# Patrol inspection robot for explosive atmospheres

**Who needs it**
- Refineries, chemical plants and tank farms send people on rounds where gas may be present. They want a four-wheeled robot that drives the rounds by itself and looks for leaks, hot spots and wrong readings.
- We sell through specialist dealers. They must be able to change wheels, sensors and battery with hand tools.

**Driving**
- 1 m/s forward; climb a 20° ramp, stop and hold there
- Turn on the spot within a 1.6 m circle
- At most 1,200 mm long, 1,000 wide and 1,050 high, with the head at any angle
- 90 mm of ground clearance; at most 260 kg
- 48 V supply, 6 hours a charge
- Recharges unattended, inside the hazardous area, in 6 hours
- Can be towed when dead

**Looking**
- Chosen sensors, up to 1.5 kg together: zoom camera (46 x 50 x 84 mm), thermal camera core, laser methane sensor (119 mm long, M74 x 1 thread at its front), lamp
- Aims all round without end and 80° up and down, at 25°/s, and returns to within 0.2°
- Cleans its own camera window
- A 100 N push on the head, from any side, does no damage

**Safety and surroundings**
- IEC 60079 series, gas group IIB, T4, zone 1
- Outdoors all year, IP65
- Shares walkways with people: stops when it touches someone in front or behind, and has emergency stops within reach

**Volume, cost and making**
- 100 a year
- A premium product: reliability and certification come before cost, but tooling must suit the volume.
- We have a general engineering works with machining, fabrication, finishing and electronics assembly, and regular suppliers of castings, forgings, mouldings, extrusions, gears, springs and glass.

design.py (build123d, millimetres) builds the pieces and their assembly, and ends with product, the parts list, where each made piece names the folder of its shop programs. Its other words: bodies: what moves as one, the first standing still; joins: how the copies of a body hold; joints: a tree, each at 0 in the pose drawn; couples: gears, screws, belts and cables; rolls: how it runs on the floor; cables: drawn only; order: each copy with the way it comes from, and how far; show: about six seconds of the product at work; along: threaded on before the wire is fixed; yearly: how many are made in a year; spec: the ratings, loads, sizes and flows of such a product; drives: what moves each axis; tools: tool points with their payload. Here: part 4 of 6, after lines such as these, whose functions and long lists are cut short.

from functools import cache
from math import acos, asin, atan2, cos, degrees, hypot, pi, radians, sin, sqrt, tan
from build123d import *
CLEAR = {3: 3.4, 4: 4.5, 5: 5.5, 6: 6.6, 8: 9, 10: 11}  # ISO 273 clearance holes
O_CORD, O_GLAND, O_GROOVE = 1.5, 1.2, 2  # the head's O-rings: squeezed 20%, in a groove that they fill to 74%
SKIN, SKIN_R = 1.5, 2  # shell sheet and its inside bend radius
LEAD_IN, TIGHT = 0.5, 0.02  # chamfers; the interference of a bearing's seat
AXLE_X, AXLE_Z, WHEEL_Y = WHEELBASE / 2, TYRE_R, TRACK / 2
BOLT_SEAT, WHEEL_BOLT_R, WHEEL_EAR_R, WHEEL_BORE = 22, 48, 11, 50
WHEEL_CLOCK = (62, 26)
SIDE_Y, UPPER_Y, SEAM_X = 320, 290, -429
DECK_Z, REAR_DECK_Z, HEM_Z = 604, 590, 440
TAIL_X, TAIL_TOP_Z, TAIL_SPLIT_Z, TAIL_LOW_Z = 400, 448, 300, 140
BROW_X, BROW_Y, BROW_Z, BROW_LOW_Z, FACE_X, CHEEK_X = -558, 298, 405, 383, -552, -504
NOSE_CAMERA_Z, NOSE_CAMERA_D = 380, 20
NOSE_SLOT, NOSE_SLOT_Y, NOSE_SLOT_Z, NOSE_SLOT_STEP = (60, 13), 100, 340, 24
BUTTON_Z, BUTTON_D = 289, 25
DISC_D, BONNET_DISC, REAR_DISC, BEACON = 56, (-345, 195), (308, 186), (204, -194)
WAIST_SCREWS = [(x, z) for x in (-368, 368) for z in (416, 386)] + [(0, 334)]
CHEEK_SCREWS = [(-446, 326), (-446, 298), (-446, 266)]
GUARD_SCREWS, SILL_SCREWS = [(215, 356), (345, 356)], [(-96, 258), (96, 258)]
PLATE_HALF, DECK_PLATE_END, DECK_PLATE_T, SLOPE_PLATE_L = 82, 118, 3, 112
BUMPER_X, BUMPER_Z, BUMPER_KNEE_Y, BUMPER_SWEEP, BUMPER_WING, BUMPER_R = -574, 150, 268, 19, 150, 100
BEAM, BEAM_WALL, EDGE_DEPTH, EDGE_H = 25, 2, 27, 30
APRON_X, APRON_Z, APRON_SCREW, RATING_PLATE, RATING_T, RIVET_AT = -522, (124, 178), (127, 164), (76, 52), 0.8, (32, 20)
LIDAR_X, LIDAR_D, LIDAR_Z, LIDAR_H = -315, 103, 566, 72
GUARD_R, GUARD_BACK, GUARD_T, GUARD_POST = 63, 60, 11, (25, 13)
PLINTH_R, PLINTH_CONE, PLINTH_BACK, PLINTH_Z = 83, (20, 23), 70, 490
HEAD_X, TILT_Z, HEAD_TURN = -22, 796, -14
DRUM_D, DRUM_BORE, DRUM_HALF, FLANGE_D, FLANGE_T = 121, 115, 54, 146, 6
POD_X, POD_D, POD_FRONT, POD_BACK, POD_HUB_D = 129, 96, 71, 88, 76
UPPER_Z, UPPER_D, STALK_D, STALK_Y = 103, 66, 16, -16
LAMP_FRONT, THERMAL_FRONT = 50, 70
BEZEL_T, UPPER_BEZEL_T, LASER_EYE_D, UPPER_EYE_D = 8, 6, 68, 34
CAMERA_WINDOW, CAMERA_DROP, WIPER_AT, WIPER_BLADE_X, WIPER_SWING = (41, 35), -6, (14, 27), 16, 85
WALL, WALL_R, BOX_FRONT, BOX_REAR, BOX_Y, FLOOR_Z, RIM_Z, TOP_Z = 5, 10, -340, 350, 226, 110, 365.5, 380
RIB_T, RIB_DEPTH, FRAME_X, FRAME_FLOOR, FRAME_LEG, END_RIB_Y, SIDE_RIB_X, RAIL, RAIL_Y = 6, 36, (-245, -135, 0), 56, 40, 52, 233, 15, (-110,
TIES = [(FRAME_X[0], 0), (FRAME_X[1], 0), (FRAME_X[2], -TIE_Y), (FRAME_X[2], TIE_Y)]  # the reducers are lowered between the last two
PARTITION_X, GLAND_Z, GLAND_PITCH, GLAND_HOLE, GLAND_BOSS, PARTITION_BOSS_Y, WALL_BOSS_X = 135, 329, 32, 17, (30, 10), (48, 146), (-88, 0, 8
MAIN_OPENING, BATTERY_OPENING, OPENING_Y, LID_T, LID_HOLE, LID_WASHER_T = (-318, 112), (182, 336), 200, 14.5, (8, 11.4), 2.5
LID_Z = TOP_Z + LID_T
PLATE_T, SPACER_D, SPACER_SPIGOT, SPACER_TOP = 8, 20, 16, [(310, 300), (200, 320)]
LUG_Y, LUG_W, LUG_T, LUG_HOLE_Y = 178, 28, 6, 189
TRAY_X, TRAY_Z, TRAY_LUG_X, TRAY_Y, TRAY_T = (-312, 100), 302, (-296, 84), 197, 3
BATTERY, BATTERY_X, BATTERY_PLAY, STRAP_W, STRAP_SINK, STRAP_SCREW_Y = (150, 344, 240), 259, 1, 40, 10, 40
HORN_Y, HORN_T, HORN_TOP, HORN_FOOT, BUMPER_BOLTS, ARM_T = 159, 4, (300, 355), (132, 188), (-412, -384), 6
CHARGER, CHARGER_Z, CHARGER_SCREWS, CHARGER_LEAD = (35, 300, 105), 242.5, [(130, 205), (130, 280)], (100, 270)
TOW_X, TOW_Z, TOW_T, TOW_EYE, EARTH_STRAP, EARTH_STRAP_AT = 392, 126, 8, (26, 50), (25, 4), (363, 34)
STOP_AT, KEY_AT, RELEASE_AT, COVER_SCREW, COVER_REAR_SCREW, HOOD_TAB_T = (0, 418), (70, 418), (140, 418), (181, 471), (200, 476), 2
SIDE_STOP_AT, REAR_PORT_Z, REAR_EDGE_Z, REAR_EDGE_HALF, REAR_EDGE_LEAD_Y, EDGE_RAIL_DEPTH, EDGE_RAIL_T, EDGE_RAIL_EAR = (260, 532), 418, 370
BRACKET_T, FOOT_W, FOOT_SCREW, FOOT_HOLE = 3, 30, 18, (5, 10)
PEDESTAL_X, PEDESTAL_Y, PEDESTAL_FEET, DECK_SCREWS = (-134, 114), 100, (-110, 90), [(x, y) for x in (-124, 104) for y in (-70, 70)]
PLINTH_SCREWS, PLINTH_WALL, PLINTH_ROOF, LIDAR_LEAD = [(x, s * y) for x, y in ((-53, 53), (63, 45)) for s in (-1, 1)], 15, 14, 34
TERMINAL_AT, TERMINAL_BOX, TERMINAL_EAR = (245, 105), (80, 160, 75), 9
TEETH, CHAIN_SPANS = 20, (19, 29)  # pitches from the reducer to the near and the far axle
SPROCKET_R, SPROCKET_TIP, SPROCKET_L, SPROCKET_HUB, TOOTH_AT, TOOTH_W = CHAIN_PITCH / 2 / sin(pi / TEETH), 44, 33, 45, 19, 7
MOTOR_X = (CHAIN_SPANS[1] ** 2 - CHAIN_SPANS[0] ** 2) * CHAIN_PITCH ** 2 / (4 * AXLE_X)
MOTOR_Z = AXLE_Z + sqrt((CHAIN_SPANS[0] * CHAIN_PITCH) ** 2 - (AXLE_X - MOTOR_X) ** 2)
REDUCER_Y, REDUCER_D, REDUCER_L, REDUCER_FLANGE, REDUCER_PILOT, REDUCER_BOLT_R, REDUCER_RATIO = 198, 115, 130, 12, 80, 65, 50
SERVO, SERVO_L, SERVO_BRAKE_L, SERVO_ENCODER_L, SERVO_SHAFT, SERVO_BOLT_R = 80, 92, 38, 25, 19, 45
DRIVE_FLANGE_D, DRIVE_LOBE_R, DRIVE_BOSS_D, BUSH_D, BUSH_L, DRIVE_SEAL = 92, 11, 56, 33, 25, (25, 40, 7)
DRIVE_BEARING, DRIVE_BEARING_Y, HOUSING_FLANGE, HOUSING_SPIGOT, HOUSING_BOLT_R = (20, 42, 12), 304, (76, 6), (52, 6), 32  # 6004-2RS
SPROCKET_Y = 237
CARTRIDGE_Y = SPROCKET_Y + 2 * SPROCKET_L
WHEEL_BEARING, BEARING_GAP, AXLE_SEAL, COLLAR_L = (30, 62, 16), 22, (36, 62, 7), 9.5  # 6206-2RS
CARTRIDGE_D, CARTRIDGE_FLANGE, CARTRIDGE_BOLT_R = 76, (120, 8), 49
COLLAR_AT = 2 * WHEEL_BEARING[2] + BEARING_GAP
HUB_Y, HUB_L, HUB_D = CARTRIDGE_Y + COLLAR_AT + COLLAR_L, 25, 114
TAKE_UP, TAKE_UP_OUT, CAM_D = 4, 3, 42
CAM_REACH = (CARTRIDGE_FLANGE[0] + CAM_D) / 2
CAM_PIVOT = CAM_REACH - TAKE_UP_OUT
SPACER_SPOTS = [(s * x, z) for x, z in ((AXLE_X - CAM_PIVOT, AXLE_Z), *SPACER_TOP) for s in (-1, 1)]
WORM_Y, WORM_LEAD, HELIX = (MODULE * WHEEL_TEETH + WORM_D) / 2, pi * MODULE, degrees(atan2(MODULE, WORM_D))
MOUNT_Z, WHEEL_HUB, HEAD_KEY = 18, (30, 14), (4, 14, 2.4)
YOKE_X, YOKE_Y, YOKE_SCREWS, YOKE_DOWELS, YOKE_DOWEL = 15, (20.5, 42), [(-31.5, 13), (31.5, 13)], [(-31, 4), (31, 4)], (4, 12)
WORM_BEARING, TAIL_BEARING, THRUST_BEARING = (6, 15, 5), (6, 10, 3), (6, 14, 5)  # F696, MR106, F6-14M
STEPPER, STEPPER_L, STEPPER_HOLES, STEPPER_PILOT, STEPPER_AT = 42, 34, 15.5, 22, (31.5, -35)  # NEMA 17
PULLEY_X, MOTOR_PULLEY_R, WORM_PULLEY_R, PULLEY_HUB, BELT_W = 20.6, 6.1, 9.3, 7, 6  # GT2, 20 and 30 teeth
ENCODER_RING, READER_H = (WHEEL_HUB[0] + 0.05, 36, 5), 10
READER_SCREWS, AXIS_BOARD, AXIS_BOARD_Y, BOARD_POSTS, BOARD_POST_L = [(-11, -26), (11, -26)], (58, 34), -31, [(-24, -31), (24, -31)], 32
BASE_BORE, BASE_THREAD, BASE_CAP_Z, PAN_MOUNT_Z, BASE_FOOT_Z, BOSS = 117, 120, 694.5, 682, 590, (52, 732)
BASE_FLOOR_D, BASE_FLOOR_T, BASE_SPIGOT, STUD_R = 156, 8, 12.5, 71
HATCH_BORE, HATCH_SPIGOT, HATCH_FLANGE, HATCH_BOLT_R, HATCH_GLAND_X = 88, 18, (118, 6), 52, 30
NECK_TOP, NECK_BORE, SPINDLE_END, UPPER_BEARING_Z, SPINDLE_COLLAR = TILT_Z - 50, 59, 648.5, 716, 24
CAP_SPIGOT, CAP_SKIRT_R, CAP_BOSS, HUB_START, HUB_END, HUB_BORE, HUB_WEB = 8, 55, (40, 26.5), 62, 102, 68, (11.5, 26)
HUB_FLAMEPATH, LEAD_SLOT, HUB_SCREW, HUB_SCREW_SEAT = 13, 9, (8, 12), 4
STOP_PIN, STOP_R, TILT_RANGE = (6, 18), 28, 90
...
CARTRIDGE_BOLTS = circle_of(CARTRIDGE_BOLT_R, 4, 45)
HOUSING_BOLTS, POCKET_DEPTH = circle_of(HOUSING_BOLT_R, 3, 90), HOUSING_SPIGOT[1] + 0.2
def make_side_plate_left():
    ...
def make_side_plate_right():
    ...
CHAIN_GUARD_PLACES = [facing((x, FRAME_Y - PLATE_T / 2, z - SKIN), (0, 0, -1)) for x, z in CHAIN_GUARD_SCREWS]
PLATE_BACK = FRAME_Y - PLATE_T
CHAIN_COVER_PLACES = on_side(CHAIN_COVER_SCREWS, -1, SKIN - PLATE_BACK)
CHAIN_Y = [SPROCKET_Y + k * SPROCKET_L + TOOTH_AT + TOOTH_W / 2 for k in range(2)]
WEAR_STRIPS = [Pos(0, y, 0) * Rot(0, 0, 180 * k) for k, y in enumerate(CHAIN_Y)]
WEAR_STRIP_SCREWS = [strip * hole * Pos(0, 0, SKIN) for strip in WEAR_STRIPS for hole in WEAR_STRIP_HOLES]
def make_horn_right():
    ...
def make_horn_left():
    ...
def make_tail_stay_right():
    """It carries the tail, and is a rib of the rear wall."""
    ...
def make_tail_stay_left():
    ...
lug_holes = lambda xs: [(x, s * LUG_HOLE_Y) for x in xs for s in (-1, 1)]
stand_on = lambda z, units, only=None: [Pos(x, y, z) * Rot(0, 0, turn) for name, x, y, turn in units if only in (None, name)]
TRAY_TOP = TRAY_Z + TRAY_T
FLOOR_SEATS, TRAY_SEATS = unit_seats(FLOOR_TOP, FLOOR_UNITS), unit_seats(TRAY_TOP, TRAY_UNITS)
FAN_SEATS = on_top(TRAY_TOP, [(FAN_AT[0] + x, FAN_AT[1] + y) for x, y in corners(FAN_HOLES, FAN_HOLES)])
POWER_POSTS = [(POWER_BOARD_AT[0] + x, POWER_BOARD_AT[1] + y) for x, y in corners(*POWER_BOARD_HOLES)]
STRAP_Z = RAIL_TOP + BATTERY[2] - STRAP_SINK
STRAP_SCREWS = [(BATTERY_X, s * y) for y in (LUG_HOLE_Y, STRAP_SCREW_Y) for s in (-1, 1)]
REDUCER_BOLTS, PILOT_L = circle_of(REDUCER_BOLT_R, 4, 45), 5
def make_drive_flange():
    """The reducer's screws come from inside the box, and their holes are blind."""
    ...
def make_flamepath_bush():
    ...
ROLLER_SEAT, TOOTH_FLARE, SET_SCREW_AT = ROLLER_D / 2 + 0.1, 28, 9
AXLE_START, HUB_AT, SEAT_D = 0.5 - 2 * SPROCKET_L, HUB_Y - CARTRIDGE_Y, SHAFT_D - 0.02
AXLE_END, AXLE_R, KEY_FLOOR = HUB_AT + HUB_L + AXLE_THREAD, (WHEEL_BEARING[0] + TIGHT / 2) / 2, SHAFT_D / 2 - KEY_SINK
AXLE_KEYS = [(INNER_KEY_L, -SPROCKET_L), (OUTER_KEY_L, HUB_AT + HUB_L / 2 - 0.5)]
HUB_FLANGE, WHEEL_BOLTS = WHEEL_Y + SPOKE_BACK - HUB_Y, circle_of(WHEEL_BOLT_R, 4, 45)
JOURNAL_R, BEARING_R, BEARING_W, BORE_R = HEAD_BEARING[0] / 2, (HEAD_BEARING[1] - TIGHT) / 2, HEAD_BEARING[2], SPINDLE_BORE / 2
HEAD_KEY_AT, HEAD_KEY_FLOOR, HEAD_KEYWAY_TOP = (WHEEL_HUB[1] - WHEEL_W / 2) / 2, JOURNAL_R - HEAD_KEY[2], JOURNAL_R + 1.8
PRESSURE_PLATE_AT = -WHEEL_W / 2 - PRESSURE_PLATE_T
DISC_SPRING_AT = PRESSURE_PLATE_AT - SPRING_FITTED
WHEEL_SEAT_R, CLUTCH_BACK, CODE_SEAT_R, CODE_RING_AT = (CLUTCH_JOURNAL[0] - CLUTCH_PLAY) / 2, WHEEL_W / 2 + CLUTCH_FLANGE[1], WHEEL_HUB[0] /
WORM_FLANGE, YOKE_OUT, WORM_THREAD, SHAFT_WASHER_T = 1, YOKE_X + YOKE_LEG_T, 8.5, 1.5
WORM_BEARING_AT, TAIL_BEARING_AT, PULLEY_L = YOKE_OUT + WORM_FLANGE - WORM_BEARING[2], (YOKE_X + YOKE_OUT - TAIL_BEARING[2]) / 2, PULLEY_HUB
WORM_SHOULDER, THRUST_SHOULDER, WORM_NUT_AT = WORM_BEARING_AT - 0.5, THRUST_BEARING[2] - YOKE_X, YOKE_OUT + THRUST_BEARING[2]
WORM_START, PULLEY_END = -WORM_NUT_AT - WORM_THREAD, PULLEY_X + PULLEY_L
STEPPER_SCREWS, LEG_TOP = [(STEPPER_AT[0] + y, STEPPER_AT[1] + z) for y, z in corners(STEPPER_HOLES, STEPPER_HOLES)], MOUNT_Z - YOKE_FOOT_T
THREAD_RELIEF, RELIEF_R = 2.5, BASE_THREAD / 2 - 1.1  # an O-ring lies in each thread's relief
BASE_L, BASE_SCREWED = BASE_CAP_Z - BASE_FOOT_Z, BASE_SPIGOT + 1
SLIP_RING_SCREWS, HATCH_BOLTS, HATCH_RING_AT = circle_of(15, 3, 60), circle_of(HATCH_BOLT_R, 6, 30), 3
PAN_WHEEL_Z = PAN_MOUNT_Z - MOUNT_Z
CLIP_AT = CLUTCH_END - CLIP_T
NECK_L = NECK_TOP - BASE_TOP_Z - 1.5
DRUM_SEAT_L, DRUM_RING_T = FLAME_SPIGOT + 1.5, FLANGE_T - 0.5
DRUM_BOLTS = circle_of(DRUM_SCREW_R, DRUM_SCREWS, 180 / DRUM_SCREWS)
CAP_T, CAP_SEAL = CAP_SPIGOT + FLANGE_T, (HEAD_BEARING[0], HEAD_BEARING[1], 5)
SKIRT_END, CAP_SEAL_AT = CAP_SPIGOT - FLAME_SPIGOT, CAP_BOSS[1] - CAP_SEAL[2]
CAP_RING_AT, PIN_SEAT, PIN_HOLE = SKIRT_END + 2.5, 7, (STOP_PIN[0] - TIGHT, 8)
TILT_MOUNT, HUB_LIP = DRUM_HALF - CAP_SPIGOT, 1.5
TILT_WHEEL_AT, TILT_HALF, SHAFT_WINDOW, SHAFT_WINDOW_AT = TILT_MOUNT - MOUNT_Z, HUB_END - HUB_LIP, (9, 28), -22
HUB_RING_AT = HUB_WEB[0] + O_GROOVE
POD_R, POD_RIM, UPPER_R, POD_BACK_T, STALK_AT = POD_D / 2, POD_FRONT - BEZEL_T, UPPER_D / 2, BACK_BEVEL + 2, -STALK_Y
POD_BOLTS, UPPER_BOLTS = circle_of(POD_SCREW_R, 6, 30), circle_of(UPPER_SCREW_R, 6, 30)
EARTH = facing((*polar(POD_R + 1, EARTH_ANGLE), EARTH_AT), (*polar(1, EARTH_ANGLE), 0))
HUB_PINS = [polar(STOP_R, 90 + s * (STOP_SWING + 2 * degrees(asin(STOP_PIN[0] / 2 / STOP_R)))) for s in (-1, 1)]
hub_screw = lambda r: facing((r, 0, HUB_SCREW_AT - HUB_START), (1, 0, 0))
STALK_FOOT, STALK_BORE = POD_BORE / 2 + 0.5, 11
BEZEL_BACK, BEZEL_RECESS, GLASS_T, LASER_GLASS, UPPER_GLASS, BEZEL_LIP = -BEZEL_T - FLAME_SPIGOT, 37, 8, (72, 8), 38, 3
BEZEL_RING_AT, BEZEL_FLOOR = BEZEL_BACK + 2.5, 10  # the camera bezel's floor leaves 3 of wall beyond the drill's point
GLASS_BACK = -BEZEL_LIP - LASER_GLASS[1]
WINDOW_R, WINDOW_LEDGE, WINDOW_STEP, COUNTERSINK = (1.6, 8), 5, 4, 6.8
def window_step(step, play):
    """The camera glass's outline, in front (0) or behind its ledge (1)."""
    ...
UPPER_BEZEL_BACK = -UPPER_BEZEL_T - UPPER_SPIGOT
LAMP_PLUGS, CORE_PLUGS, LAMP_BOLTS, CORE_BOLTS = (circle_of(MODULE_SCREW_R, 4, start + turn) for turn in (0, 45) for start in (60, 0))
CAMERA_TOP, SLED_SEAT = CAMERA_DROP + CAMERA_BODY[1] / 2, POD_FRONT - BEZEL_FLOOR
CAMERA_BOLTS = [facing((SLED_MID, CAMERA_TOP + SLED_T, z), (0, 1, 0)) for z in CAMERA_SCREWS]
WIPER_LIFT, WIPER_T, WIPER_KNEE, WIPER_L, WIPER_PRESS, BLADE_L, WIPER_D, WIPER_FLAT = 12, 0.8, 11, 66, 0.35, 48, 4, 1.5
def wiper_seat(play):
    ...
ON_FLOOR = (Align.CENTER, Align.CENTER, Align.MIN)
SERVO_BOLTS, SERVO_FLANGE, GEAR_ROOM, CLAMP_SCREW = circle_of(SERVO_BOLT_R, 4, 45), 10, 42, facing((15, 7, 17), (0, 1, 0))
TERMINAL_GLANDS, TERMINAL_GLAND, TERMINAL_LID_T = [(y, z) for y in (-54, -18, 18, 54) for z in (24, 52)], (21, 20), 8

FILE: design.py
@cache
def make_terminal_box():
    """Eight M16 entries in front and eight behind. Its lid faces up, under the rear cover."""
    length, width, height = TERMINAL_BOX
    with BuildPart() as box:
        with BuildSketch():
            RectangleRounded(length, width, 6)
        extrude(amount=height - TERMINAL_LID_T)
        with BuildSketch():
            RectangleRounded(length - 2, width - 2, 5)
        extrude(amount=height)
        Box(24, width + 2 * TERMINAL_EAR + 16, 3, align=ON_FLOOR)
        with Locations(*[(0, y, z) for y, z in TERMINAL_GLANDS]):
            Cylinder(TERMINAL_GLAND[0] / 2, length + 2 * TERMINAL_GLAND[1], rotation=(0, 90, 0))
        pierce(on_top(3, TERMINAL_EARS), CLEAR[5], 3)
    return box.part


CHARGER_SEATS = [at * Rot(180, 0, 0) for at in on_back(TAIL_X, pair(CHARGER_SCREWS))]


def make_charger():
    """The robot backs up to the dock, whose pad reaches in under the rear safety edge to this coil's face"""
    with BuildPart() as charger:
        with Locations((TAIL_X + CHARGER[0] / 2, 0, CHARGER_Z)):
            Box(*CHARGER)
        fillet(edges().filter_by(Axis.X), 10)
        with Locations(on_back(TAIL_X, [CHARGER_LEAD])[0]):
            Cylinder(CHARGER_STUB / 2, 8, align=(Align.CENTER, Align.CENTER, Align.MAX))
        pierce(CHARGER_SEATS, 6, 12)
    return charger.part


def make_loudspeaker():
    with BuildPart() as speaker:
        Box(BLOCK_ROOM[0] - 14, BLOCK_ROOM[1] - 8, BLOCK_ROOM[2] - 8, align=(Align.CENTER, Align.CENTER, Align.MAX))
    return speaker.part


def make_lidar():
    r = LIDAR_D / 2
    with BuildPart() as lidar:
        turned((0, 0), (r, 0), (r, 17), (r - 0.7, 17.5), (r - 0.7, LIDAR_H - 14), (r, LIDAR_H - 13.5), (r, LIDAR_H), (0, LIDAR_H))
        with Locations((LIDAR_LEAD, 0, -PLINTH_ROOF)):
            Cylinder(7.8, PLINTH_ROOF, align=ON_FLOOR)
        pierce([Rot(180, 0, 0)], 6, 10)
    return lidar.part


@cache
def make_antenna():
    with BuildPart() as antenna:
        turned((0, -12), (DISC_BODY / 2, -12), (DISC_BODY / 2, 0), (DISC_D / 2, 0), (DISC_D / 2 - 0.6, 1), (0, 1))
    return antenna.part


def make_beacon():
    with BuildPart() as beacon:
        turned((0, -14), (BEACON_THREAD / 2, -14), (BEACON_THREAD / 2, 0), (17, 0), (17, 4), (14, 6), (13, 22), (0, 22))
        with Locations((0, 0, 22)):
            Sphere(13)
    return beacon.part


def make_nose_camera():
    with BuildPart() as camera:
        turned((0, -30), (NOSE_CAMERA_D / 2, -30), (NOSE_CAMERA_D / 2, 0), (13.5, 0), (13, 3), (10, 3), (9, 1.5), (5, 2.6), (0, 3))
    return camera.part


def make_start_button():
    with BuildPart() as button:
        turned((0, -28), (BUTTON_D / 2, -28), (BUTTON_D / 2, 0), (15, 0), (14, 2), (11, 2), (11, 1), (10, 1), (10, 2.5), (0, 2.5))
    return button.part


def make_stop_button():
    with BuildPart() as button:
        turned((0, -34), (STOP_THREAD / 2, -34), (STOP_THREAD / 2, 0), (15, 0), (15, 6), (9, 6), (9, 12), (20, 12), (20, 17), (13, 22), (0, 23))
    return button.part


def make_key_switch():
    with BuildPart() as switch:
        turned((0, -34), (STOP_THREAD / 2, -34), (STOP_THREAD / 2, 0), (15, 0), (14, 3), (0, 3))
        with Locations((0, 0, 3)):
            Box(2, 9, 8, mode=Mode.SUBTRACT)
    return switch.part


def make_release_socket():
    with BuildPart() as socket:
        turned((0, -34), (STOP_THREAD / 2, -34), (STOP_THREAD / 2, 0), (15, 0), (15, 4), (12, 4), (12, 6), (14, 6), (14, 17), (12, 19), (0, 19))
    return socket.part


@cache
def make_thrust_race():
    """A thrust bearing's housing washer, with balls and cage."""
    with BuildPart() as race:
        add(make_ring(THRUST_BEARING[0] + 0.2, THRUST_BEARING[1], THRUST_BEARING[2] - SHAFT_WASHER_T))
    return race.part


@cache
def make_grommet(wall):
    r = GROMMET_HOLE / 2
    with BuildPart() as grommet:
        turned((2.5, -wall - 2), (r + 1, -wall - 2), (r + 1, -wall), (r, -wall), (r, 0), (r + 2, 0), (r, 5), (2.5, 5))
    return grommet.part


@cache
def make_stepper_case():
    with BuildPart() as case:
        with BuildSketch():
            Rectangle(STEPPER, STEPPER)
            chamfer(vertices(), 4)
        extrude(amount=-STEPPER_L)
        Cylinder(STEPPER_PILOT / 2, 2, align=ON_FLOOR)
        pierce([Pos(0, 0, 2)], 5.1, 8)
        pierce([Pos(0, 0, -6)], 22.4, STEPPER_L - 12, 0)
        pierce(on_top(0, corners(STEPPER_HOLES, STEPPER_HOLES)), 3, 6)
    return case.part


@cache
def make_stepper_rotor():
    with BuildPart() as rotor:
        turned((0, 6.1 - STEPPER_L), (11, 6.1 - STEPPER_L), (11, -6.1), (2.5, -6.1), (2.5, PULLEY_END - YOKE_X), (0, PULLEY_END - YOKE_X))
    return rotor.part


PULLEY_SCREW = facing((0, 0, PULLEY_HUB / 2), (1, 0, 0))


@cache
def make_pulley(bore, r):
    top, hub, flange = PULLEY_L - 1, bore / 2 + 6, r + 1.8
    with BuildPart() as pulley:
        turned((bore / 2, 0), (hub, 0), (hub, PULLEY_HUB - 1), (flange, PULLEY_HUB - 1), (flange, PULLEY_HUB), (r, PULLEY_HUB), (r, top), (flange, top), (flange, top + 1), (bore / 2, top + 1))
        pierce([PULLEY_SCREW * Pos(0, 0, hub)], 3, 7)
    return pulley.part


@cache
def make_belt():
    """From the worm's pulley along +x."""
    span = hypot(STEPPER_AT[0] - WORM_Y, STEPPER_AT[1])
    leave = degrees(acos((WORM_PULLEY_R - MOTOR_PULLEY_R) / span))

    def loop(out):
        near, far = ([V(x, 0) + V(*polar(r + out, angle)) for angle in angles] for x, r, angles in ((0, WORM_PULLEY_R, (leave, 180, -leave)), (span, MOTOR_PULLEY_R, (-leave, 0, leave))))
        return Wire([Edge.make_three_point_arc(*near), Edge.make_line(near[2], far[0]), Edge.make_three_point_arc(*far), Edge.make_line(far[2], near[0])])

    with BuildPart() as belt:
        extrude(Face(loop(0.8), [loop(0)]), BELT_W, dir=(0, 0, 1))
    return belt.part


@cache
def make_read_head():
    with BuildPart() as head:
        with Locations((0, -ENCODER_RING[1] / 2 - 0.5, MOUNT_Z)):
            Box(30, 12, READER_H, align=(Align.CENTER, Align.MAX, Align.MAX))
        pierce(on_top(MOUNT_Z, READER_SCREWS), CLEAR[3], READER_H)
    return head.part


HATCH_Z = BASE_FOOT_Z - BASE_FLOOR_T
# Only the stator is screwed down. A soft hose, stretched over the rotor's stub and pushed into the spindle, turns the rotor: 0.5 of offset loads its bearings with about 3 N.
SLIP_RING_L, ROTOR_STUB, HOSE, HOSE_AT = 28, (8.6, 12), (8, 12.4, 32), 30


def make_slip_ring_stator():
    with BuildPart() as stator:
        turned((0, 0), (20, 0), (20, 3), (10, 3), (10, SLIP_RING_L), (4.1, SLIP_RING_L), (4.1, SLIP_RING_L - 6), (6.2, SLIP_RING_L - 6), (6.2, 5), (0, 5))
        pierce(on_top(3, SLIP_RING_SCREWS), CLEAR[3], 3)
    return stator.part


def make_slip_ring_rotor():
    r, top = ROTOR_STUB[0] / 2, SLIP_RING_L + ROTOR_STUB[1]
    with BuildPart() as rotor:
        turned((0, 5.1), (6.1, 5.1), (6.1, SLIP_RING_L - 6.1), (4, SLIP_RING_L - 6.1), (4, HOSE_AT), (r, HOSE_AT), (r, top - 1), (r - LEAD_IN, top), (0, top))
    return rotor.part


CAMERA_BACK, CAMERA_PLUGS, CAMERA_PLUG_Y = POD_RIM - 18 - CAMERA_BODY[2], (32, 10, 10), -12


def make_zoom_camera():
    """Its sockets, drawn with their plugs, are on its back."""
    with BuildPart() as camera:
        with Locations((0, CAMERA_DROP, CAMERA_BACK)):
            Box(*CAMERA_BODY, align=ON_FLOOR)
            Cylinder(20, CAMERA_BODY[2] + 17, align=ON_FLOOR)
        with Locations((0, CAMERA_PLUG_Y, CAMERA_BACK - CAMERA_PLUGS[2])):
            Box(*CAMERA_PLUGS, align=ON_FLOOR)
        pierce([place * Pos(0, 0, -SLED_T) for place in CAMERA_BOLTS], 3, 6)
    return camera.part


def make_camera_window():
    with BuildPart() as window:
        for step in (0, 1):
            extrude(window_step(step, 0.2), -WINDOW_STEP)
    return window.part


LASER_TAIL_R, LASER_L = 14, 130


def make_laser_module():
    r = LASER_THREAD / 2
    with BuildPart() as module:
        turned((0, -LASER_L), (LASER_TAIL_R, -LASER_L), (LASER_TAIL_R, -60), (26, -50), (26, BEZEL_BACK - 8), (r - 2, BEZEL_BACK - 4), (r - 2, BEZEL_BACK), (r, BEZEL_BACK), (r, GLASS_BACK), (LASER_EYE_D / 2, GLASS_BACK),
               (LASER_EYE_D / 2, GLASS_BACK - 4), (0, GLASS_BACK - 1))
    return module.part


MODULE_NOSE, MODULE_FLANGE = -UPPER_BEZEL_BACK - BEZEL_LIP - GLASS_T - 1, 6


def make_lamp_module():
    with BuildPart() as module:
        turned((0, -MODULE_FLANGE), (24.6, -MODULE_FLANGE), (24.6, 0), (17.5, 0), (17.5, MODULE_NOSE - 3.5), (0, MODULE_NOSE - 3.5))
        with Locations(*on_top(MODULE_NOSE - 3.5, [(0, 0), *circle_of(11, 6, 15)])):
            Cone(5, 3.5, 3.5, align=ON_FLOOR)
        pierce(on_top(0, LAMP_BOLTS), CLEAR[3], MODULE_FLANGE)
    return module.part


def make_thermal_core():
    with BuildPart() as core:
        turned((0, -MODULE_FLANGE), (24.6, -MODULE_FLANGE), (24.6, 0), (14, 0), (14, MODULE_NOSE), (8, MODULE_NOSE), (7, MODULE_NOSE - 2), (0, MODULE_NOSE - 1))
        with Locations((0, 0, -24)):
            Box(26, 26, 20, align=ON_FLOOR)
        pierce(on_top(0, CORE_BOLTS), CLEAR[3], MODULE_FLANGE)
    return core.part


WIPER_SEAT = BEZEL_FLOOR + WIPER_LIFT


def make_wiper_motor():
    """Its threaded bush is the shaft's flamepath."""
    with BuildPart() as motor:
        turned((0, -26), (6, -26), (6, 0), (4, 0), (4, BEZEL_FLOOR + 1), (3.3, BEZEL_FLOOR + 1), (3.3, WIPER_SEAT - 2), (2.55, WIPER_SEAT - 2), (2.55, -2), (3.6, -2), (3.6, -6), (0, -6))
    return motor.part


def make_wiper_shaft():
    with BuildPart() as shaft:
        turned((0, -5.9), (3.5, -5.9), (3.5, -2.1), (2.5, -2.1), (2.5, WIPER_SEAT), (1.5, WIPER_SEAT), (1.5, WIPER_SEAT + 6), (0, WIPER_SEAT + 6))
        extrude(Pos(0, 0, WIPER_SEAT) * wiper_seat(0), WIPER_T - 0.1)
    return shaft.part


# The blade is bought whole: a rubber in a stainless backbone, which rocks on the saddle's pin and so spreads the arm's force along the lip.
BLADE_MIDDLE, BLADE_W, BLADE_TOP, BLADE_NECK, BACKBONE_T, BLADE_PIN_D, BLADE_PIN_Z, BLADE_LUG = (WIPER_BLADE_X, -WIPER_KNEE - BLADE_L / 2), 3.4, -4.5, -8, 0.5, 1.2, -2.5, (2, 3)
BLADE_PIN, BLADE_ROCK = facing((*BLADE_MIDDLE, BLADE_PIN_Z), (1, 0, 0)), 1


def make_wiper_blade():
    """Its lip folds over at a thin neck."""
    half = [(BLADE_W / 2, BLADE_TOP), (BLADE_W / 2, BLADE_NECK), (0.25, BLADE_NECK), (0.25, BLADE_NECK - 1), (1.2, BLADE_NECK - 1), (0.25, -WIPER_LIFT - WIPER_PRESS)]
    with BuildPart() as blade:
        with BuildSketch(Plane.XZ.offset(WIPER_KNEE)):
            Polygon(*[(WIPER_BLADE_X - x, z) for x, z in half], *[(WIPER_BLADE_X + x, z) for x, z in half[::-1]], align=None)
        extrude(amount=BLADE_L)
    return blade.part


def make_wiper_backbone():
    with BuildPart() as backbone:
        with Locations((*BLADE_MIDDLE, BLADE_NECK)):
            Box(BLADE_W + 2 * BACKBONE_T, BLADE_L, BLADE_TOP + BACKBONE_T - BLADE_NECK, align=ON_FLOOR)
            Box(*BLADE_LUG, BLADE_PIN_Z + BLADE_PIN_D - BLADE_NECK, align=ON_FLOOR)
            Box(BLADE_W, BLADE_L, BLADE_TOP - BLADE_NECK, align=ON_FLOOR, mode=Mode.SUBTRACT)
        with Locations(BLADE_PIN):
            Cylinder(BLADE_PIN_D / 2 + 0.02, BLADE_W, mode=Mode.SUBTRACT)
    return backbone.part


def make_wiper_saddle():
    cheek = BLADE_PIN_D - BLADE_PIN_Z
    with BuildPart() as saddle:
        with Locations((*BLADE_MIDDLE, -cheek)):
            Box(BLADE_W + 2 * BACKBONE_T, 8, cheek, align=ON_FLOOR)
            Box(BLADE_LUG[0] + 0.1, 8, cheek - 0.8, align=ON_FLOOR, mode=Mode.SUBTRACT)
        with Locations(BLADE_PIN):
            Cylinder(BLADE_PIN_D / 2, BLADE_W)
    return saddle.part


# ================================================================ where the copies stand
HOME, OVER, HALF_TURN = Location(), Rot(180, 0, 0), Rot(0, 0, 180)
outward = lambda places, z, x=0: [at * Pos(x, 0, z) for at in places]
behind = lambda places, t=SKIN: [at * Pos(0, 0, -t) * OVER for at in places]
left_first = lambda places: places[::2] + places[1::2]
both_sides = lambda spots, y=SIDE_Y: on_side(spots, -1, y) + on_side(spots, 1, y)

# The right drive train is the left one, turned half round the upright axis.
SIDES = [turn * facing((0, 0, 0), (0, -1, 0), (1, 0, 0)) for turn in (HOME, HALF_TURN)]
each_side = lambda x, z, y=0: [side * Pos(x, z, y) for side in SIDES]
DRIVES = each_side(-MOTOR_X, MOTOR_Z)
DRIVE_SHAFTS = [at * Rot(0, 0, WHEEL_CLOCK[0]) for at in DRIVES]
AXLES = [side * Pos(s * AXLE_X, AXLE_Z, 0) for side in SIDES for s in (-1, 1)]
WHEELS = [at * Rot(0, 0, WHEEL_CLOCK[k % 2]) for k, at in enumerate(AXLES)]
WHEEL_BEARINGS = [at * Pos(0, 0, CARTRIDGE_Y + z) for at in AXLES for z in (0, WHEEL_BEARING[2] + BEARING_GAP)]
SERVO_Y, CHAIN_PLANES = REDUCER_Y - REDUCER_L, (SPROCKET_Y, SPROCKET_Y + SPROCKET_L)
chain_way = lambda k: degrees(atan2(AXLE_Z - MOTOR_Z, (2 * k - 1) * AXLE_X + MOTOR_X))
chain_phase = lambda k: (WHEEL_CLOCK[0] - chain_way(k) - 90) * TEETH / 360 % 1
chain_places = lambda k: [at * Pos(0, 0, CHAIN_Y[k]) * Rot(0, 0, chain_way(k)) for at in DRIVES]
AXLE_WAYS, CAM_TURN = (-1, 1, -1, 1), degrees(acos((CAM_PIVOT ** 2 + TAKE_UP ** 2 - CAM_REACH ** 2) / (2 * CAM_PIVOT * TAKE_UP)))
CAMS = [at * Pos(-s * CAM_PIVOT, 0, FRAME_Y) * Rot(0, 0, 90 + s * (CAM_TURN - 90)) for at, s in zip(AXLES, AXLE_WAYS)]
CARTRIDGE_SEATS = [at * Pos(x + s * TAKE_UP_OUT, y, FRAME_Y + CARTRIDGE_FLANGE[1]) for at, s in zip(AXLES, AXLE_WAYS) for x, y in CARTRIDGE_BOLTS]
HOUSINGS = outward(DRIVES, PLATE_BACK - HOUSING_FLANGE[1])
WHEEL_SEATS = [at * Pos(x, y, WHEEL_Y + BOLT_SEAT) for at in WHEELS for x, y in WHEEL_BOLTS]
unit_places = lambda name: stand_on(FLOOR_TOP, FLOOR_UNITS, name) + stand_on(TRAY_TOP, TRAY_UNITS, name)
LIDAR, BASE, HATCH = Pos(LIDAR_X, 0, LIDAR_Z), Pos(HEAD_X, 0, BASE_FOOT_Z), Pos(HEAD_X, 0, HATCH_Z)
WALL_ENTRIES, STRAP_EYE = both_sides(WALL_GLANDS, BOX_Y + GLAND_BOSS[1]), Pos(*EARTH_STRAP_AT, TOW_Z - EARTH_STRAP[1]) * OVER
SLIP_RING_AT, TAIL_CONTROLS = HATCH * Pos(0, 0, HATCH_SPIGOT), on_back(TAIL_X, [STOP_AT, KEY_AT, RELEASE_AT])
DRUM = Pos(HEAD_X, 0, TILT_Z) * Rot(0, 0, HEAD_TURN)
TILT_AXIS = DRUM * facing((0, 0, 0), (-1, 0, 0), (0, -1, 0))
DRUM_ENDS = [TILT_AXIS, TILT_AXIS * OVER]
WORM_DRIVES = [Pos(HEAD_X, 0, PAN_WHEEL_Z) * Rot(0, 0, 90), TILT_AXIS * Pos(0, 0, TILT_WHEEL_AT)]
in_drives = lambda places: [drive * at for drive in WORM_DRIVES for at in places]
WORM_AXIS, STEPPER_AXIS = facing((0, WORM_Y, 0), (1, 0, 0), (0, -1, 0)), facing((0, *STEPPER_AT), (1, 0, 0), (0, 1, 0))
WORM_BEARINGS, TAIL_BEARINGS = in_drives([WORM_AXIS * Pos(0, 0, WORM_BEARING_AT)]), in_drives([WORM_AXIS * OVER * Pos(0, 0, TAIL_BEARING_AT)])
THRUST_RACES = in_drives([WORM_AXIS * Pos(0, 0, -YOKE_X), WORM_AXIS * OVER * Pos(0, 0, YOKE_OUT)])
PULLEYS = [WORM_AXIS * Pos(0, 0, PULLEY_X) * HALF_TURN, STEPPER_AXIS * Pos(0, 0, PULLEY_X)]
BELT_PLACE = facing((PULLEY_X + PULLEY_HUB + 0.3, WORM_Y, 0), (1, 0, 0), (0, STEPPER_AT[0] - WORM_Y, STEPPER_AT[1]))
HEAD_BEARINGS = [Pos(HEAD_X, 0, PAN_MOUNT_Z), Pos(HEAD_X, 0, UPPER_BEARING_Z), *outward(DRUM_ENDS, TILT_MOUNT)]
PODS = [DRUM * facing((s * POD_X, 0, 0), (0, -1, 0), (1, 0, 0)) for s in (-1, 1)]
UPPER_PODS = [at * Pos(0, UPPER_Z, 0) for at in PODS]
CAMERA_FACE, LASER_FACE = outward(PODS, POD_FRONT)
LAMP_FACE, THERMAL_FACE = UPPER_PODS[0] * Pos(0, 0, LAMP_FRONT), UPPER_PODS[1] * Pos(0, 0, THERMAL_FRONT)
WIPER, HUBS = CAMERA_FACE * Pos(*WIPER_AT, -BEZEL_FLOOR), outward(DRUM_ENDS, HUB_START)

AT = {
    # flameproof box and frame
    "Box side": each_side(0, 0, INNER_Y),
    "Box frame": [Pos(x, 0, 0) * Rot(0, 0, 90) for x in FRAME_X],
    "Lid tie": [at * Rot(0, 0, 90) for at in on_top(0, TIES)],
    "Tie head": on_top(TOP_Z, TIES),
    "End rib": [Pos(x, s * END_RIB_Y, 0) * turn for x, turn in ((BOX_FRONT, HALF_TURN), (BOX_REAR, HOME)) for s in (-1, 1)],
    "Partition rib": [Pos(PARTITION_X + WALL, y, 0) for y in RAIL_Y],
    "Side rib": [Pos(SIDE_RIB_X, s * INNER_Y, 0) * Rot(0, 0, -90 * s) for s in (-1, 1)],
    "Battery rail": [Pos(0, y, 0) for y in RAIL_Y],
    "Gland boss": on_front(PARTITION_X, [(y, GLAND_Z) for y in PARTITION_BOSS_Y]) + both_sides([(x, GLAND_Z) for x in WALL_BOSS_X], BOX_Y),
    "Floor stud": FLOOR_SEATS,
    "Lug": [Pos(x, s * LUG_HOLE_Y, z) * Rot(0, 0, 90 - 90 * s) for xs, z in ((TRAY_LUG_X, TRAY_Z), ([BATTERY_X], STRAP_Z)) for x in xs for s in (-1, 1)],
    "Drive flange": outward(DRIVES, REDUCER_Y),
    "Spacer": [side * Pos(x, z, BOX_Y) for side in SIDES for x, z in SPACER_SPOTS],
    "Horn clinch nut": behind(left_first(FACE_SCREWS + APRON_SCREWS), SKIN + HORN_T),
    "Stay clinch nut": behind(left_first(TAIL_SCREWS), SKIN + BRACKET_T),
    "Flamepath bush": outward(DRIVES, REDUCER_Y + PILOT_L),
    "Side plate left": [SIDES[0] * Pos(0, 0, PLATE_BACK)],
    "Side plate right": [SIDES[0] * Pos(0, 0, -FRAME_Y)],
    "Spacer screw": [side * Pos(x, z, FRAME_Y) for side in SIDES for x, z in SPACER_SPOTS[2:]],
    "Main lid screw": on_top(LID_Z + LID_WASHER_T, lid_screws(MAIN_OPENING)),
    "Battery lid screw": on_top(LID_Z + LID_WASHER_T, lid_screws(BATTERY_OPENING)),
    "Tie screw": on_top(LID_Z + LID_WASHER_T, TIES),
    "Lid washer": on_top(LID_Z, lid_screws(MAIN_OPENING) + lid_screws(BATTERY_OPENING)),
    "Tie washer": on_top(LID_Z, TIES),
    "Tie O-ring": on_top(TOP_Z + O_GLAND / 2, TIES),
    "Pedestal leg": [Pos(sum(PEDESTAL_X), 0, 0) * HALF_TURN, HOME],
    "Pedestal clinch nut": behind(left_first(on_top(DECK_Z, DECK_SCREWS)), SKIN + BRACKET_T),
    "Foot screw": on_top(LID_Z + BRACKET_T, PEDESTAL_SCREWS + STAND_SCREWS + TERMINAL_SCREWS),
    # wheel drives
    "Drive seal": outward(DRIVES, REDUCER_Y + PILOT_L + BUSH_L),
    "Reducer housing": outward(DRIVES, REDUCER_Y),
    "Reducer output": outward(DRIVE_SHAFTS, REDUCER_Y),
    "Reducer input": outward(DRIVES, SERVO_Y),
    "Clamp screw": [at * CLAMP_SCREW for at in outward(DRIVES, SERVO_Y)],
    "Servo stator": outward(DRIVES, SERVO_Y),
    "Servo rotor": outward(DRIVES, SERVO_Y),
    "Servo brake": outward(DRIVES, SERVO_Y - SERVO_L),
    "Servo encoder": outward(DRIVES, SERVO_Y - SERVO_L - SERVO_BRAKE_L),
    "Servo screw": [at * Pos(x, y, SERVO_Y - SERVO_FLANGE) * OVER for at in DRIVES for x, y in SERVO_BOLTS],
    "Reducer screw": [at * Pos(x, y, REDUCER_Y - REDUCER_FLANGE) * OVER for at in DRIVES for x, y in REDUCER_BOLTS],
    "Bearing housing": HOUSINGS,
    "Housing screw": [at * Pos(x, y, 0) * OVER for at in HOUSINGS for x, y in HOUSING_BOLTS],

    "Drive bearing outer ring": outward(DRIVES, DRIVE_BEARING_Y),
    "Drive bearing inner ring": outward(DRIVES, DRIVE_BEARING_Y),
    "Drive key": outward(DRIVE_SHAFTS, SPROCKET_Y + SPROCKET_L, KEY_FLOOR),
    "Drive sprocket": [at * Pos(0, 0, y) for at in DRIVE_SHAFTS for y in CHAIN_PLANES],
    "Sprocket set screw": [at * facing((-SEAT_D / 2 - 10, 0, y + SET_SCREW_AT), (-1, 0, 0)) for at in DRIVE_SHAFTS for y in CHAIN_PLANES],
    "Short chain": chain_places(0),
    "Long chain": chain_places(1),
    "Chain cam": CAMS,
    "Cam screw": outward(CAMS, CARTRIDGE_FLANGE[1]),
    "Chain guard": [HALF_TURN, HOME],
    "Chain guard screw": [turn * at for turn in (HALF_TURN, HOME) for at in CHAIN_GUARD_PLACES],
    "Wear strip": [turn * at for turn in (HALF_TURN, HOME) for at in WEAR_STRIPS],
    "Wear strip screw": [turn * at for turn in (HALF_TURN, HOME) for at in WEAR_STRIP_SCREWS],
    "Chain cover": [HALF_TURN, HOME],
    "Chain cover screw": [turn * at for turn in (HALF_TURN, HOME) for at in CHAIN_COVER_PLACES],
    # axles and wheels
    "Cartridge": outward(AXLES, CARTRIDGE_Y),
    "Wheel bearing outer ring": WHEEL_BEARINGS,
    "Wheel bearing inner ring": WHEEL_BEARINGS,
    "Bearing sleeve": outward(AXLES, CARTRIDGE_Y + WHEEL_BEARING[2]),
    "Axle": outward(WHEELS, CARTRIDGE_Y),
    "Axle seal": outward(AXLES, CARTRIDGE_Y + COLLAR_AT + 1),
    "Cartridge washer": CARTRIDGE_SEATS,
    "Cartridge screw": outward(CARTRIDGE_SEATS, 1.6),
    "Axle key": outward(WHEELS, CARTRIDGE_Y + AXLE_KEYS[0][1], KEY_FLOOR),
    "Axle sprocket": [at * Pos(0, 0, CHAIN_PLANES[k % 2]) for k, at in enumerate(WHEELS)],
    "Sprocket spacer": [at * Pos(0, 0, CHAIN_PLANES[1 - k % 2]) for k, at in enumerate(WHEELS)],
    "End plate": [at * OVER for at in outward(AXLES, SPROCKET_Y)],
    "End screw": [at * OVER for at in outward(AXLES, SPROCKET_Y - PLATE_T + 0.1)],
    "Hub key": outward(WHEELS, CARTRIDGE_Y + AXLE_KEYS[1][1], KEY_FLOOR),
    "Hub": outward(WHEELS, HUB_Y),
    "Hub nut": outward(WHEELS, HUB_Y + HUB_L),
    "Rim": outward(WHEELS, WHEEL_Y),
    "Tyre": outward(WHEELS, WHEEL_Y),
    "Wheel washer": WHEEL_SEATS,
    "Wheel bolt": outward(WHEEL_SEATS, 2),
    "Hub cap": outward(WHEELS, WHEEL_Y),
    # electrics in and on the box
    "Tray screw": on_top(TRAY_TOP, lug_holes(TRAY_LUG_X)),
    "Strap screw": on_top(STRAP_Z + BRACKET_T, STRAP_SCREWS),
    "Servo drive": unit_places("Servo drive"),
    "Contactor": unit_places("Contactor"),
    "Main fuse": unit_places("Main fuse"),
    "Branch fuse": unit_places("Branch fuse"),
    "Computer": unit_places("Computer"),
    "Converter": unit_places("Converter"),
    "Safety relay": unit_places("Safety relay"),
    "Release relay": unit_places("Release relay"),
    "Router": unit_places("Router"),
    "Inertial unit": unit_places("Inertial unit"),
    "Barrier": unit_places("Barrier"),
    "Fan": [Pos(*FAN_AT, TRAY_TOP)],
    "Fan screw": outward(FAN_SEATS, FAN[1]),
    "Floor nut": outward(FLOOR_SEATS, 3),
    "Tray clinch nut": behind(TRAY_SEATS + FAN_SEATS, TRAY_T),
    "Unit screw": outward(TRAY_SEATS, 3),
    "Power board": [Pos(*POWER_BOARD_AT, TRAY_TOP + BOARD_LIFT)],
    "Power board post": on_top(TRAY_TOP, POWER_POSTS),
    "Power board screw": on_top(TRAY_TOP + BOARD_LIFT + BOARD_T, POWER_POSTS),
    "Battery": [Pos(BATTERY_X, 0, RAIL_TOP)],
    "Partition gland": on_front(PARTITION_X - GLAND_BOSS[1], PARTITION_GLANDS),
    "Wall gland": WALL_ENTRIES[4:],
    "Antenna coupler": WALL_ENTRIES[:4],
    "Terminal box": on_top(LID_Z, TERMINALS),
    "Receiver screw": outward(CHARGER_SEATS, SKIN),
    "Earthing strap washer": [STRAP_EYE],
    "Earthing strap screw": outward([STRAP_EYE], 1.6),
    "Rating plate": on_front(APRON_X, [(0, sum(APRON_Z) / 2)]),
    "Rivet": on_front(APRON_X - RATING_T, RIVETS),
    "Apron screw": APRON_SCREWS,
    # lidar
    "Lidar plinth": [Pos(LIDAR_X, 0, PLINTH_Z)],
    "Lidar post": [LIDAR * Pos(x, y, 0) for x, y in POST_SPOTS],
    "Lidar cap": [LIDAR * Pos(0, 0, LIDAR_H + 1)],
    "Lidar": [LIDAR],
    "Lidar screw": [LIDAR * Pos(0, 0, -PLINTH_ROOF) * OVER],
    "Post screw": [LIDAR * Pos(x, y, -PLINTH_ROOF) * OVER for x, y in POST_SPOTS],
    "Lidar cap screw": [LIDAR * Pos(x, y, LIDAR_H + 1 + GUARD_T) for x, y in POST_SPOTS],
    "Plinth screw": [Pos(LIDAR_X + x, y, PLINTH_Z - BRACKET_T) * OVER for x, y in PLINTH_SCREWS],
    # shell
    "Slot backing": on_front(FACE_X + 2 * SKIN, pair([(NOSE_SLOT_Y, NOSE_SLOT_Z)])),
    "Hood tab": both_sides([COVER_SCREW], UPPER_Y - SKIN),
    "Tab clinch nut": behind(COVER_SCREWS, SKIN + HOOD_TAB_T),
    "Mudguard A": [HALF_TURN, HOME],
    "Mudguard B": [HOME, HALF_TURN],
    "Sill": [HALF_TURN, HOME],
    "Waist screw": both_sides(WAIST_SCREWS),
    "Guard screw": both_sides(SILL_SCREWS + pair(GUARD_SCREWS)),
    "Jaw screw": both_sides(CHEEK_SCREWS[1:]),
    "Nose screw": FACE_SCREWS + both_sides(CHEEK_SCREWS[:1]),
    "Tail screw": TAIL_SCREWS[:4] + outward(TAIL_SCREWS[4:], EDGE_RAIL_T),
    "Bonnet screw": on_tab(SKIN),
    "Bonnet clinch nut": [at * OVER for at in on_tab(-SKIN)],
    "Cover screw": COVER_SCREWS,
    "Cover rear screw": COVER_REAR_SCREWS,
    "Tail clinch nut": [at * Pos(0, 0, -2 * SKIN) * OVER for at in COVER_REAR_SCREWS],
    "Corner patch": PATCHES,
    "Slope plate": [on_facet(HOOD, "bonnet", x=SLOPE_PLATE_X, y=0)],
    "Slope plate screw": outward(SLOPE_SCREWS, SLOPE_PLATE_T),
    "Slope plate nut": behind(SLOPE_SCREWS),
    "Bonnet antenna": BONNET_DISCS,
    "Rear antenna": REAR_DISCS,
    "Beacon": on_top(REAR_DECK_Z, [BEACON]),
    "Beacon nut": behind(on_top(REAR_DECK_Z, [BEACON])),
    "Nose camera": on_front(BROW_X, [(0, NOSE_CAMERA_Z)]),
    "Nose camera nut": behind(on_front(BROW_X, [(0, NOSE_CAMERA_Z)])),
    "Start button": [BUTTON],
    "Start button nut": behind([BUTTON]),
    "Stop button": [TAIL_CONTROLS[0], SIDE_STOP],
    "Stop button nut": behind([TAIL_CONTROLS[0], SIDE_STOP]),
    "Key switch": TAIL_CONTROLS[1:2],
    "Key switch nut": behind(TAIL_CONTROLS[1:2]),
    "Release socket": TAIL_CONTROLS[2:],
    "Release socket nut": behind(TAIL_CONTROLS[2:]),
    "Sensor hood": PORTS + REAR_PORTS,
    "Sensor hood nut": behind(PORTS + REAR_PORTS),
    "Ultrasonic sensor": outward(PORTS + REAR_PORTS, 8),
    "Grommet": PORT_GROMMETS,
    "Tail grommet": TAIL_GROMMETS,
    "Sensor bush": outward(REAR_PORTS, -SENSOR_BUSH[2]),
    "Bumper arm": [SIDES[0] * Pos(BUMPER_X + BEAM / 2, BUMPER_Z, y) for y in (HORN_Y + HORN_T, -HORN_Y - HORN_T - ARM_T)],
    "Tube plug": BEAM_ENDS,
    "Bumper bolt": both_sides([(x, BUMPER_Z) for x in BUMPER_BOLTS], HORN_Y + HORN_T + ARM_T),
    "Bumper nut": [at * OVER for at in both_sides([(x, BUMPER_Z) for x in BUMPER_BOLTS], HORN_Y)],
    # head: base
    "Deck screw": on_top(DECK_Z + DECK_PLATE_T, DECK_SCREWS),
    "Deck stud": [at * OVER for at in on_top(DECK_Z + DECK_PLATE_T, STUDS)],
    "Deck spacer": on_top(BASE_FOOT_Z, STUDS),
    "Deck nut": [at * OVER for at in on_top(BASE_FOOT_Z - BASE_FLOOR_T, STUDS)],
    "Deck grommet": [Pos(BLOCK_MID, 0, DECK_Z + DECK_PLATE_T)],
    "Audio housing": [Pos(BLOCK_MID, 0, DECK_Z + DECK_PLATE_T)],
    "Loudspeaker": [Pos(BLOCK_MID, 0, DECK_Z + DECK_PLATE_T + BLOCK_ROOM[2])],
    "Audio screw": [at * OVER for at in on_top(DECK_Z, BLOCK_SCREWS)],
    "Base floor": [BASE],
    "Base tube": [BASE],
    "Base top": outward(WORM_DRIVES[:1], MOUNT_Z),
    "Base O-ring": outward([BASE], THREAD_RELIEF / 2) + outward([BASE], BASE_L - THREAD_RELIEF / 2),
    "Base hatch": [HATCH],
    "Hatch O-ring": outward([HATCH], HATCH_RING_AT),
    "Hatch screw": [HATCH * at * OVER for at in on_top(-HATCH_FLANGE[1], HATCH_BOLTS)],
    "Head gland": [HATCH * Pos(HATCH_GLAND_X, 0, -HATCH_FLANGE[1]) * OVER],
    "Slip ring stator": [SLIP_RING_AT],
    "Slip ring rotor": [SLIP_RING_AT],
    "Coupling hose": outward([SLIP_RING_AT], HOSE_AT),
    "Slip ring screw": [SLIP_RING_AT * at for at in on_top(3, SLIP_RING_SCREWS)],
    "Head bearing outer ring": HEAD_BEARINGS,
    "Head bearing inner ring": HEAD_BEARINGS,
    "Pan seal": [Pos(HEAD_X, 0, BOSS[1] - 6)],
    # head: worm drives, pan first
    "Worm wheel": WORM_DRIVES,
    "Clutch hub": WORM_DRIVES,
    "Pressure plate": outward(WORM_DRIVES, PRESSURE_PLATE_AT),
    "Disc spring": outward(WORM_DRIVES, DISC_SPRING_AT),
    "Clutch nut": in_drives([Pos(0, 0, DISC_SPRING_AT) * OVER]),
    "Thrust ring": outward(WORM_DRIVES, WHEEL_HUB[1]),
    "Wheel key": outward(WORM_DRIVES, HEAD_KEY_AT, HEAD_KEY_FLOOR),
    "Circlip": [*outward(WORM_DRIVES, CLIP_AT), TILT_AXIS * Pos(0, 0, -TILT_MOUNT)],
    "Encoder ring": outward(WORM_DRIVES, CODE_RING_AT),
    "Read head": WORM_DRIVES,
    "Read head screw": in_drives([Pos(x, y, MOUNT_Z - READER_H) * OVER for x, y in READER_SCREWS]),
    "Yoke foot": WORM_DRIVES,
    "Motor leg": WORM_DRIVES,
    "Short leg": WORM_DRIVES,
    "Yoke screw": in_drives([Pos(x, y, LEG_TOP) * OVER for x, y in YOKE_SCREWS]),
    "Yoke dowel": in_drives(on_top(LEG_TOP, YOKE_DOWELS)),
    "Worm": in_drives([WORM_AXIS]),
    "Worm bearing outer ring": WORM_BEARINGS,
    "Worm bearing inner ring": WORM_BEARINGS,
    "Tail bearing outer ring": TAIL_BEARINGS,
    "Tail bearing inner ring": TAIL_BEARINGS,
    "Thrust bearing race": THRUST_RACES,
    "Thrust bearing washer": outward(THRUST_RACES, THRUST_BEARING[2] - SHAFT_WASHER_T),
    "Worm nut": in_drives([WORM_AXIS * OVER * Pos(0, 0, WORM_NUT_AT)]),
    "Stepper case": in_drives([STEPPER_AXIS * Pos(0, 0, YOKE_X)]),
    "Stepper rotor": in_drives([STEPPER_AXIS * Pos(0, 0, YOKE_X)]),
    "Stepper screw": in_drives(on_back(YOKE_OUT, STEPPER_SCREWS)),
    "Worm pulley": in_drives(PULLEYS[:1]),
    "Motor pulley": in_drives(PULLEYS[1:]),
    "Pulley set screw": in_drives([at * PULLEY_SCREW * Pos(0, 0, r + 6) for at, r in zip(PULLEYS, (3, 2.5))]),
    "Belt": in_drives([BELT_PLACE]),
    "Axis board post": in_drives([Pos(x, y, MOUNT_Z) * OVER for x, y in BOARD_POSTS]),
    "Axis board": in_drives([Pos(0, AXIS_BOARD_Y, MOUNT_Z - BOARD_POST_L) * OVER]),
    "Axis board screw": in_drives([Pos(x, y, MOUNT_Z - BOARD_POST_L - BOARD_T) * OVER for x, y in BOARD_POSTS]),
    # head: drum
    "Pan spindle": WORM_DRIVES[:1],
    "Neck": [Pos(HEAD_X, 0, NECK_TOP - NECK_L)],
    "Drum": [TILT_AXIS],
    "Drum flange": outward(DRUM_ENDS, DRUM_HALF - DRUM_RING_T),
    "Drum cap": outward(DRUM_ENDS, TILT_MOUNT),
    "Cap O-ring": outward(DRUM_ENDS, TILT_MOUNT + CAP_RING_AT),
    "Cap stop pin": [at * Pos(0, STOP_R, TILT_MOUNT + CAP_T - PIN_SEAT) for at in DRUM_ENDS],
    "Drum screw": [at * Pos(x, y, DRUM_HALF + FLANGE_T) for at in DRUM_ENDS for x, y in DRUM_BOLTS],
    "Tilt seal": outward(DRUM_ENDS, TILT_MOUNT + CAP_SEAL_AT),
    "Tilt shaft": [TILT_AXIS],
    # head: pods
    "Camera pod": PODS[:1],
    "Laser pod": PODS[1:],
    "Pod back": outward(PODS, -POD_BACK),
    "Earth boss": [PODS[0] * EARTH],
    "Earth screw": [PODS[0] * EARTH],
    "Pod hub": HUBS,
    "Hub stop pin": [at * Pos(x, y, HUB_WEB[0] + PIN_SEAT) * OVER for at in HUBS for x, y in HUB_PINS],
    "Hub O-ring": outward(HUBS, HUB_RING_AT),
    "Hub set screw": [at * hub_screw(JOURNAL_R - 3 * HUB_SCREW[0] / 8 + HUB_SCREW[1]) for at in HUBS],
    "Stalk": [at * facing((0, STALK_FOOT, STALK_AT), (0, 1, 0)) for at in PODS],
    "Lamp cup": UPPER_PODS[:1],
    "Thermal cup": UPPER_PODS[1:],
    "Camera bezel": [CAMERA_FACE],
    "Laser bezel": [LASER_FACE],
    "Lamp bezel": [LAMP_FACE],
    "Thermal bezel": [THERMAL_FACE],
    "Pod O-ring": outward([CAMERA_FACE, LASER_FACE], BEZEL_RING_AT),
    "Cup O-ring": outward([LAMP_FACE, THERMAL_FACE], -UPPER_BEZEL_T - O_GROOVE / 2),
    "Bezel screw": [at * Pos(x, y, 0) for at in (CAMERA_FACE, LASER_FACE) for x, y in POD_BOLTS],
    "Thermal bezel screw": [THERMAL_FACE * Pos(x, y, 0) for x, y in UPPER_BOLTS],
    "Module screw": [at * Pos(x, y, UPPER_BEZEL_BACK - MODULE_FLANGE) * OVER for at, bolts in ((LAMP_FACE, LAMP_BOLTS), (THERMAL_FACE, CORE_BOLTS)) for x, y in bolts],
    "Plug screw": [at * Pos(x, y, 0) for at, plugs in ((LAMP_FACE, LAMP_PLUGS), (THERMAL_FACE, CORE_PLUGS)) for x, y in plugs],
    "Camera window": [CAMERA_FACE],
    "Laser window": [LASER_FACE * Pos(0, 0, GLASS_BACK)],
    "Lamp window": [LAMP_FACE * Pos(0, 0, -BEZEL_LIP - GLASS_T)],
    "Thermal window": [THERMAL_FACE * Pos(0, 0, -BEZEL_LIP - GLASS_T)],
    "Camera sled": PODS[:1],
    "Zoom camera": PODS[:1],
    "Camera screw": [PODS[0] * at for at in CAMERA_BOLTS],
    "Sled screw": [PODS[0] * Pos(x, y, SLED_SEAT - SLED_T) * OVER for x, y in SLED_SCREWS],
    "Methane laser": [LASER_FACE],
    "Lamp": [LAMP_FACE * Pos(0, 0, UPPER_BEZEL_BACK)],

    "Thermal core": [THERMAL_FACE * Pos(0, 0, UPPER_BEZEL_BACK)],
    "Wiper motor": [WIPER],
    "Wiper shaft": [WIPER],
    "Wiper arm": outward([WIPER], WIPER_SEAT),
    "Wiper blade": outward([WIPER], WIPER_SEAT),
    "Wiper backbone": outward([WIPER], WIPER_SEAT),
    "Wiper saddle": outward([WIPER], WIPER_SEAT),
    "Wiper nut": outward([WIPER], WIPER_SEAT + WIPER_T),
    # drawn in body coordinates
    **dict.fromkeys((
        "Box tub", "Partition", "Box top", "Horn left", "Horn right", "Tail stay left", "Tail stay right", "Tow eye", "Main lid", "Battery lid", "Main lid seal", "Battery lid seal", "Lidar stand",
        "Electronics tray", "Battery strap", "Charging receiver", "Hood", "Hood side left", "Hood side right", "Rear cover", "Waist left", "Waist right",
        "Tail", "Nose top", "Nose corner left", "Nose corner right", "Nose face", "Jaw", "Jaw cheek left", "Jaw cheek right", "Apron", "Valance", "Bumper beam",
        "Safety edge", "Edge rail", "Rear safety edge", "Earthing strap", "Deck plate",
    ), [HOME]),
}

if __name__ == "__main__":
    assembly = Compound(children=[
        HOME * make_box_tub(),  # Box tub-1
        *[at * make_box_side() for at in AT["Box side"]],  # Box side
        HOME * make_partition(),  # Partition-1
        HOME * make_box_top(),  # Box top-1
        *[at * make_box_frame() for at in AT["Box frame"]],  # Box frame
        *[at * make_lid_tie() for at in AT["Lid tie"]],  # Lid tie
        *[at * make_tie_head() for at in AT["Tie head"]],  # Tie head
        *[at * make_end_rib() for at in AT["End rib"]],  # End rib
        *[at * make_partition_rib() for at in AT["Partition rib"]],  # Partition rib
        *[at * make_side_rib() for at in AT["Side rib"]],  # Side rib
        *[at * make_battery_rail() for at in AT["Battery rail"]],  # Battery rail
        *[at * make_gland_boss() for at in AT["Gland boss"]],  # Gland boss
        *[at * make_disc(6, 12) for at in AT["Floor stud"]],  # Floor stud
        *[at * make_lug() for at in AT["Lug"]],  # Lug
        *[at * make_drive_flange() for at in AT["Drive flange"]],  # Drive flange
        *[at * make_spacer() for at in AT["Spacer"]],  # Spacer
        HOME * make_horn_left(),  # Horn left-1
        HOME * make_horn_right(),  # Horn right-1
        HOME * make_tail_stay_left(),  # Tail stay left-1
        HOME * make_tail_stay_right(),  # Tail stay right-1
        HOME * make_tow_eye(),  # Tow eye-1
        *[at * make_clinch_nut(5) for at in AT["Horn clinch nut"]],  # Horn clinch nut
        *[at * make_clinch_nut(5) for at in AT["Stay clinch nut"]],  # Stay clinch nut
        *[at * make_flamepath_bush() for at in AT["Flamepath bush"]],  # Flamepath bush
        *[at * make_side_plate_left() for at in AT["Side plate left"]],  # Side plate left
        *[at * make_side_plate_right() for at in AT["Side plate right"]],  # Side plate right
        *[at * make_screw("ISO7380", 10, 25) for at in AT["Spacer screw"]],  # Spacer screw
        HOME * make_main_lid(),  # Main lid-1
